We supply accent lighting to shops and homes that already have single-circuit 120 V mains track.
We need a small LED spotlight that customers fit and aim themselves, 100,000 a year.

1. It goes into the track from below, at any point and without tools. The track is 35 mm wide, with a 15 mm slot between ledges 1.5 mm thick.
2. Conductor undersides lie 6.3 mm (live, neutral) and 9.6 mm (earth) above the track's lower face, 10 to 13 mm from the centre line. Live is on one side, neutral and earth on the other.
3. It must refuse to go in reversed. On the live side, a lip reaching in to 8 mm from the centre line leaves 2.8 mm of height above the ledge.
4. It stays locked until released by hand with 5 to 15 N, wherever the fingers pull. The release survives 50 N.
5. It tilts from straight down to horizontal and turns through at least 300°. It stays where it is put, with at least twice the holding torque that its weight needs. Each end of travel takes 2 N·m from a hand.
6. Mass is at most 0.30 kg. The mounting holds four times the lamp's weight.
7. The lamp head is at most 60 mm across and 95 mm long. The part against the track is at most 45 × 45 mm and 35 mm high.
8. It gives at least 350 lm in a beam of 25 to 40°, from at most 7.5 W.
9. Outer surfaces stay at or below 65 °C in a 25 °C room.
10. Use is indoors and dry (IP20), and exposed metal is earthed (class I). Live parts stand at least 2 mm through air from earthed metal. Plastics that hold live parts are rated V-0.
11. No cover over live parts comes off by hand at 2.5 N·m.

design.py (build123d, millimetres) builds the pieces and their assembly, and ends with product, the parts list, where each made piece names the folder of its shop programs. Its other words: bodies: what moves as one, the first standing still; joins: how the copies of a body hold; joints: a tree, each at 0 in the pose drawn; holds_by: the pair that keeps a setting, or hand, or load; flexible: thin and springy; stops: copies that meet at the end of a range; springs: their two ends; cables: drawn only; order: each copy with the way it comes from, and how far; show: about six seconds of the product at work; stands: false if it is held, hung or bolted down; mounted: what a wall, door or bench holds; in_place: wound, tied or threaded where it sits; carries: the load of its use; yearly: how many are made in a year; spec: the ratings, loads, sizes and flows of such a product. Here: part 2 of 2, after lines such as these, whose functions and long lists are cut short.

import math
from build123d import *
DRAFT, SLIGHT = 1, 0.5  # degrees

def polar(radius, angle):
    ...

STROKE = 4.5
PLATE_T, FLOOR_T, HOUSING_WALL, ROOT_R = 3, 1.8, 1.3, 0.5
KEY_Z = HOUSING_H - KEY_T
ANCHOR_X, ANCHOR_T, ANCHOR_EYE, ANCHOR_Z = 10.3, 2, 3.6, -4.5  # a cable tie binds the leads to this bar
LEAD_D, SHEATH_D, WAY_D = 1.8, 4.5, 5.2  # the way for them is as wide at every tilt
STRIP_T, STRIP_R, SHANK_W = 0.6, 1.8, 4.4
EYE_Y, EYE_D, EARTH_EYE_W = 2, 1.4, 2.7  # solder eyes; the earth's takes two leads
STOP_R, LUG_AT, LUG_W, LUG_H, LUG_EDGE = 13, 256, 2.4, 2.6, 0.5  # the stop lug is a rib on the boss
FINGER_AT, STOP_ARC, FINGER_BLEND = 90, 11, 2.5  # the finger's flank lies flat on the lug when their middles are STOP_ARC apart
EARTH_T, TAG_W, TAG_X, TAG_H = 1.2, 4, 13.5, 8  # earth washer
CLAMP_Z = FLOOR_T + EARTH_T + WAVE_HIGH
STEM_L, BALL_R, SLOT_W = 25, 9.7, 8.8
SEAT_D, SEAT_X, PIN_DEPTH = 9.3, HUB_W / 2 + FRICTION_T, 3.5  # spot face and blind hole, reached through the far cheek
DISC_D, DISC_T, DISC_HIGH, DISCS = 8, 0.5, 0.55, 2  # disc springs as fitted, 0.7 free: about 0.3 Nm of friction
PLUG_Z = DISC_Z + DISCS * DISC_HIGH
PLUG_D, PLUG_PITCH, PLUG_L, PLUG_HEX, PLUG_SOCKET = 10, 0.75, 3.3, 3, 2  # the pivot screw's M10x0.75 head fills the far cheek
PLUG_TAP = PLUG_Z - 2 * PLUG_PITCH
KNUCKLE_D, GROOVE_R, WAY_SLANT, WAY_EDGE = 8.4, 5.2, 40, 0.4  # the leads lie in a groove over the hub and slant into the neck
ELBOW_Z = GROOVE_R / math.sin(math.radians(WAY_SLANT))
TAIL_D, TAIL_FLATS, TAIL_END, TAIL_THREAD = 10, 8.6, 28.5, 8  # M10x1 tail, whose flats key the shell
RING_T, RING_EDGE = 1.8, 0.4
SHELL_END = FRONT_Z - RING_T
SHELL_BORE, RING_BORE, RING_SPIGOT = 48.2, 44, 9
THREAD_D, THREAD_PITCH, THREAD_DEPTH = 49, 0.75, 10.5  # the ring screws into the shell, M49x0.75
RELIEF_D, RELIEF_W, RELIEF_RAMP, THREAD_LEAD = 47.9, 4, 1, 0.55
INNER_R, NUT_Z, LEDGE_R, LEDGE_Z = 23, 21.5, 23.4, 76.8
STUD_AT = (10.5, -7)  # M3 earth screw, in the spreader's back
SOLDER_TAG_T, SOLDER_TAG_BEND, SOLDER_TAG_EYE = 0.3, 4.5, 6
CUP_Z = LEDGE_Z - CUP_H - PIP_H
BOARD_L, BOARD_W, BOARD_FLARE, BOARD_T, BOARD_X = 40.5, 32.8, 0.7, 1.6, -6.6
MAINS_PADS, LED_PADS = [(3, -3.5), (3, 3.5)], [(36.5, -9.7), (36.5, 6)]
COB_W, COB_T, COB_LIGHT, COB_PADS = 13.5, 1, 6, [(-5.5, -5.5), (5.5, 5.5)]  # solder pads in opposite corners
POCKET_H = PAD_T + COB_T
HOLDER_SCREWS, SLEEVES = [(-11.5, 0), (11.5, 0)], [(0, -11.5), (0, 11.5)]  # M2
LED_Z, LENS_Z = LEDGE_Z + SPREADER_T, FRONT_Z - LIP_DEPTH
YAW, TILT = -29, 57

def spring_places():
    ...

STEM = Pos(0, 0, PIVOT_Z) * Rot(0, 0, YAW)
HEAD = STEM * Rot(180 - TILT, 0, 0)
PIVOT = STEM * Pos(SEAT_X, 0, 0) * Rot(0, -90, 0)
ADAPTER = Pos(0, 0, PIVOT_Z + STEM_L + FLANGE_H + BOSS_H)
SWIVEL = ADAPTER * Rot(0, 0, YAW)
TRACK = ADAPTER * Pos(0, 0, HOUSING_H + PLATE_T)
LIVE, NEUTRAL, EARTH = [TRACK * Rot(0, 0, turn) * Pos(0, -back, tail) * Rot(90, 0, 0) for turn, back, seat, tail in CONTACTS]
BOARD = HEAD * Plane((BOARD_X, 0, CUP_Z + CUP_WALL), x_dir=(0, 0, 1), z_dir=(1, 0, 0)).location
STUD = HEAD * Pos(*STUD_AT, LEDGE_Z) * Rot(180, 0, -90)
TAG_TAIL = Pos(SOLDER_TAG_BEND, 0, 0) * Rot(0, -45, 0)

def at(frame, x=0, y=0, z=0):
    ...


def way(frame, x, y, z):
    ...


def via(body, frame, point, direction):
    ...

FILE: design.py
def sleeved(x, y):
    """From the anchor in a slack loop to the grommet, over the knuckle's hub and into the dome; x and y are the place in the sleeve."""
    bar, (cos, sin) = ANCHOR_Z - ANCHOR_T - SHEATH_D / 2, polar(1, WAY_SLANT)
    return [via("adapter", TRACK, (ANCHOR_X + x, 3, bar + y), (0, -1, 0)), via("adapter", TRACK, (ANCHOR_X + x, -4, bar + y), (0, -1, 0)), via("adapter", TRACK, (5 + x, -9 + y, -15), (-1, 0.3, -0.3)),
            via("stem", SWIVEL, (x, y, CLAMP_Z + 3), (0, 0, -1)), via("stem", STEM, (x, y, STEM_L - 3), (0, 0, -1)), via("stem", STEM, (x, y + 1, 15), (0, -0.1, -1)), via("stem", STEM, (x, y - 2.6, 7.5), (0, -0.35, -1)),
            via("head", HEAD, (x, *polar(GROOVE_R - y, WAY_SLANT)), (0, -sin, cos)), via("head", HEAD, (x, -y, ELBOW_Z + 3), (0, 0, 1)), via("head", HEAD, (x, -y, CUP_Z + 2), (0, 0, 1))]


def lead(colour, *through):
    return {"d": LEAD_D, "finish": colour, "through": through}


def mains_lead(colour, blade, detour, side, pad):
    return lead(colour, via("adapter", blade, (0, EYE_Y, STRIP_T), (0, 0, 1)), *detour, *sleeved(*polar(1, 270 + 60 * side)), via("head", BOARD, (*pad, BOARD_T), (0, 0, -1)))


def led_lead(colour, pad, sleeve, corner):
    channel, top = [b - a for a, b in zip(sleeve, corner)], LED_Z + POCKET_H + 0.6
    return {"d": 1.1, "finish": colour, "through": [
        via("head", BOARD, (*pad, BOARD_T), (0, 0, 1)), via("head", HEAD, (*sleeve, LEDGE_Z - 0.5), (0, 0, 1)), via("head", HEAD, (*sleeve, LED_Z + 0.5), (0, 0, 1)),
        via("head", HEAD, (sleeve[0] + channel[0] / 4, sleeve[1] + channel[1] / 4, top), (*channel, 0)), via("head", HEAD, (*corner, top - 0.3), (*channel, -1))]}


def put(source, travel, *names):
    return [{"put": name if isinstance(name, list) else [name], "from": source, "travel": travel} for name in names]


def both(name):
    return [f"{name}-1", f"{name}-2"]


def made(folder, material, finish, **more):
    return {"folder": folder, "material": material, "finish": finish, **more}


def thread(male, d, pitch, start, end):
    return {"threads": [{"male": male, "d": d, "pitch": pitch, "from": [0, 0, start], "to": [0, 0, end]}]}


UP, FORWARD, SIDE = [0, 0, 1], way(HEAD, 0, 0, 1), way(PIVOT, 0, 0, 1)
SLOT_MIDDLE = way(STEM, 0, -1, -1)
UNDER_TAILS = [via("adapter", TRACK, (3.5, -6, -13), (0.3, 1, -0.5)), via("adapter", TRACK, (6, 6, -14), (0.5, 1, 0.6))]
DISC_SPRINGS = [f"Disc spring-{n + 1}" for n in range(DISCS)]
TAG_EYE = (TAG_X, 0, FLOOR_T + TAG_H - EYE_Y)
SWIVEL_END = LUG_AT - FINGER_AT - YAW - STOP_ARC
SWIVEL_RANGE = [SWIVEL_END + 2 * STOP_ARC - 360, SWIVEL_END]
TILT_RANGE = [-TILT - DRAFT, 90 - TILT]

product = {
    "name": "LED track spotlight",
    "yearly": 100000,
    "pieces": {  # the black paint on aluminium is a powder coat
        "Contact head": made("contact_head", "PC V0", "black plastic"),
        "Contact": made("contact", "phosphor bronze", "bronze", flexible=True),
        "Earth contact": made("earth_contact", "phosphor bronze", "bronze", flexible=True),
        "Housing": made("housing", "PC V0", "black plastic"),
        "Collar": made("collar", "PC V0", "black plastic"),
        "Collar spring": made("collar_spring", "spring steel", "bright steel"),
        "Earth washer": made("earth_washer", "brass C260", "brass"),
        "Clamp washer": made("clamp_washer", "steel DC01", "zinc steel"),
        "Bushing": made("bushing", "zinc", "black paint"),
        "Stem": made("stem", "aluminium A380", "black paint",
                     threads=[{"male": False, "d": PLUG_D, "pitch": PLUG_PITCH, "from": [SEAT_X - PLUG_Z - PLUG_L, 0, 0], "to": [SEAT_X - PLUG_TAP, 0, 0]}]),
        "Pivot screw": made("pivot_screw", "bolt steel 23MnB4", "blackened steel", **thread(True, PLUG_D, PLUG_PITCH, PLUG_L, 0)),
        "Knuckle": made("knuckle", "zinc", "black paint", **thread(True, TAIL_D, 1, TAIL_END, TAIL_END - TAIL_THREAD)),
        "Shell": made("shell", "aluminium A380", "black paint", **thread(False, THREAD_D, THREAD_PITCH, SHELL_END, SHELL_END - THREAD_DEPTH)),
        "Driver cup": made("driver_cup", "PC V0", "white plastic"),
        "Driver board": made("driver_board", "FR4", "green plastic"),
        "Heat spreader": made("heat_spreader", "aluminium 5052-H32", "aluminium"),
        "LED holder": made("led_holder", "PBT-GF30 V0", "white plastic"),
        "Lens": made("lens", "PC", "frosted white plastic", inside="clear"),  # one clear moulding: the tool frosts the rim and polishes dish and centre
        "Front ring": made("front_ring", "aluminium A380", "black paint", **thread(True, THREAD_D, THREAD_PITCH, -RING_T - RING_SPIGOT, -RING_T - RELIEF_W)),
        "LED": {"bought": "COB LED 13.5 x 13.5, 6 mm face, 36 V 150 mA 5.4 W", "material": "ceramic", "finish": "white", "grams": 0.7},
        "Thermal pad": {"bought": "thermal pad 16 x 16 x 1, soft, tacky, 3 W/mK, 4 kV", "material": "silicone", "finish": "grey plastic", "grams": 0.7},
        "Grommet": {"bought": "slit snap bush grommet for a 6 mm hole, bore 5, 15 long, nylon", "material": "pa66", "finish": "black plastic", "grams": 0.15, "flexible": True},
        "Wave washer": {"bought": "wave spring washer 15 x 22 x 0.25, for 15 mm shaft, 35 N", "material": "spring steel", "finish": "bright steel", "grams": 0.39, "flexible": True},
        "Disc spring": {"bought": "disc spring 8 x 3.2 x 0.5, 357 N", "material": "spring steel 51CrV4", "finish": "blackened steel", "grams": 0.17, "flexible": True},
        "Friction washer": {"bought": "plastic washer M3, 3.2 x 9 x 1.5, wide, nylon", "material": "pa66", "finish": "black plastic", "grams": 0.1},

        "Thrust washer": {"bought": "large or penny washer ISO7093 M3, 9 x 0.8, zinc steel", "material": "mild steel", "finish": "zinc steel", "grams": 0.35},
        "Toothed washer": {"bought": "toothed lock washer DIN 6797 J 10.5 x 18 x 0.9", "material": "spring steel", "finish": "zinc steel", "grams": 1},
        "Earth lock washer": {"bought": "toothed lock washer DIN 6797 J 3.2 x 6 x 0.4", "material": "spring steel", "finish": "zinc steel", "grams": 0.05},
        "Earth tag": {"bought": "solder tag M3, tail bent up 45 deg", "material": "brass, tinned", "finish": "tinned", "grams": 0.1},
        **{name: {"bought": "cable tie 2.5 x 100, nylon, 80 N", "material": "pa66", "finish": "natural white nylon", "grams": 0.1, "flexible": True} for name in ("Anchor tie", "Head tie")},
        "Nut": {"bought": "ISO4035 M10x1"},
        "Swivel screw": {"bought": "ISO7045 M2.5x16"},
        "Plate screw": {"bought": "ISO7045 M2x8"},
        "Earth screw": {"bought": "ISO7045 M3x4"},
        "Spreader screw": {"bought": "ISO7045 M2.5x8"},
        "Holder screw": {"bought": "ISO7045 M2x6"},
    },
    "bodies": {
        "adapter": ["Contact head-1", "Housing-1", *both("Plate screw")],
        "collar": ["Collar-1"],
        "stem": ["Stem-1", "Bushing-1", "Clamp washer-1", "Grommet-1", *both("Swivel screw"),
                 "Friction washer-1", "Thrust washer-1", *DISC_SPRINGS, "Pivot screw-1"],  # the washers and the discs may turn with the knuckle
        "head": ["Knuckle-1", "Shell-1", "Toothed washer-1", "Nut-1", "Head tie-1", "Earth tag-1", "Earth lock washer-1", "Earth screw-1", "Driver cup-1", "Driver board-1",
                 "Heat spreader-1", *both("Spreader screw"), "Thermal pad-1", "LED-1", "LED holder-1", *both("Holder screw"), "Lens-1", "Front ring-1"],
    },
    "joins": [
        *[[name, "Contact head-1", "snap"] for name in ("Housing-1", *both("Contact"), "Earth contact-1")],
        ["Grommet-1", "Clamp washer-1", "snap"],
        ["Anchor tie-1", "Contact head-1", "tie"],
        ["Pivot screw-1", "Stem-1", "glue"],  # run in until the discs are flat, backed off an eighth of a turn and thread-locked
        ["Front ring-1", "Shell-1", "glue"],  # neutral silicone locks the thread: the LED is at mains potential, so ring and lens must not come off by hand
        ["Driver board-1", "Driver cup-1", "glue"],  # a bead of neutral silicone in each groove
    ],
    "joints": [
        {"name": "release", "type": "slide", "on": "adapter", "moves": "collar", "at": at(ADAPTER), "axis": [0, 0, -1], "range": [0, STROKE]},
        {"name": "swivel", "type": "hinge", "on": "adapter", "moves": "stem", "at": at(ADAPTER), "axis": UP, "range": SWIVEL_RANGE, "holds_by": ["Wave washer-1", "Clamp washer-1"]},
        {"name": "tilt", "type": "hinge", "on": "stem", "moves": "head", "at": at(STEM), "axis": SIDE, "range": TILT_RANGE, "holds_by": ["Friction washer-1", "Knuckle-1"]},
    ],
    "stops": [
        {"joint": "release", "at": 0, "between": ["Collar-1", "Contact head-1"]},
        {"joint": "release", "at": STROKE, "between": ["Collar-1", "Housing-1"]},
        *[{"joint": "swivel", "at": end, "between": ["Bushing-1", "Housing-1"]} for end in SWIVEL_RANGE],
        *[{"joint": "tilt", "at": end, "between": ["Knuckle-1", "Stem-1"]} for end in TILT_RANGE],
    ],
    "springs": [{"copy": f"Collar spring-{n}", "from": ["adapter", at(ADAPTER * place, z=FLOOR_T)], "to": ["collar", at(ADAPTER * place, z=KEY_Z)]} for n, place in enumerate(spring_places(), 1)],
    "cables": [
        mains_lead("black plastic", LIVE, UNDER_TAILS, -1, MAINS_PADS[1]),
        mains_lead("white plastic", NEUTRAL, [], 1, MAINS_PADS[0]),
        lead("green plastic", via("adapter", EARTH, (-0.6, EYE_Y, 0), (0, -1, -0.5)), via("adapter", ADAPTER, TAG_EYE, (1, 0, 0))),  # soldered to the washer before that goes in
        lead("green plastic", via("adapter", EARTH, (0.6, EYE_Y, STRIP_T), (0, -0.5, 1)), UNDER_TAILS[1], *sleeved(0, 1),
             via("head", HEAD, (STUD_AT[0], 3, CUP_Z + 12), (0, 0, 1)), via("head", STUD * TAG_TAIL, (SOLDER_TAG_EYE, 0, SOLDER_TAG_T), (0, 0, -1))),
        {"d": SHEATH_D, "finish": "black rubber", "through": sleeved(0, 0)},
        led_lead("red plastic", LED_PADS[0], SLEEVES[1], COB_PADS[1]),
        led_lead("black plastic", LED_PADS[1], SLEEVES[0], COB_PADS[0]),
    ],

    "order": [  # the leads go through the knuckle once its nut is tight, then through each piece as it goes on, and are soldered before it is shut in
        {"group": "dome", "steps": [{"put": ["Knuckle-1"]}, *put(FORWARD, 85, "Shell-1", "Toothed washer-1", "Nut-1"), {"put": ["Head tie-1"], "in_place": "tied"}]},
        {"put": ["Stem-1"]},
        *put(SIDE, 20, "Friction washer-1"),
        *put(SLOT_MIDDLE, 20, "@dome"),
        *put(SIDE, 20, "Thrust washer-1", *DISC_SPRINGS, "Pivot screw-1"),
        {"group": "spreader", "steps": [{"put": ["Heat spreader-1"]}, *put(way(STUD, 0, 0, 1), 10, "Earth tag-1", "Earth lock washer-1", "Earth screw-1")]},
        {"group": "front", "steps": [{"put": ["Front ring-1"]}, *put(way(HEAD, 0, 0, -1), 20, "Lens-1")]},
        *put(FORWARD, 85, "Driver cup-1", "Driver board-1", "@spreader", both("Spreader screw"), "Thermal pad-1", "LED-1", "LED holder-1", both("Holder screw"), "@front"),
        *put(UP, 40, "Bushing-1", "Housing-1", "Earth washer-1", "Wave washer-1", "Clamp washer-1", "Grommet-1", both("Swivel screw"), both("Collar spring"), "Collar-1"),
        {"group": "contacts", "steps": [{"put": ["Contact head-1"]}, *put(UP, 25, both("Contact"), "Earth contact-1"), {"put": ["Anchor tie-1"], "in_place": "tied"}]},
        *put(UP, 25, "@contacts", both("Plate screw")),
    ],
    "show": [
        {"move": {"release": STROKE}, "seconds": 0.6},
        {"move": {"release": 0}, "seconds": 0.4},
        {"light": True, "seconds": 0.6},
        {"move": {"tilt": -TILT}, "seconds": 1.2},
        {"move": {"tilt": 25, "swivel": 75}, "seconds": 1.8},
        {"move": {"tilt": 0, "swivel": 0}, "seconds": 1.4},
    ],
    "stands": False,
    "mounted": ["Contact head-1"],  # it goes into the track with a quarter turn and hangs by its wings
    "carries": [{"on": ["Shell-1"], "newtons": 9}],  # four times its own weight
    "spec": {"volts": 120, "watts": 6.5, "ip": 20,
             "loads": [{"joint": "swivel", "newton_metres": 2}, {"joint": "tilt", "newton_metres": 2}, {"joint": "release", "newtons": 50}]},  # a hand, against the stops
}
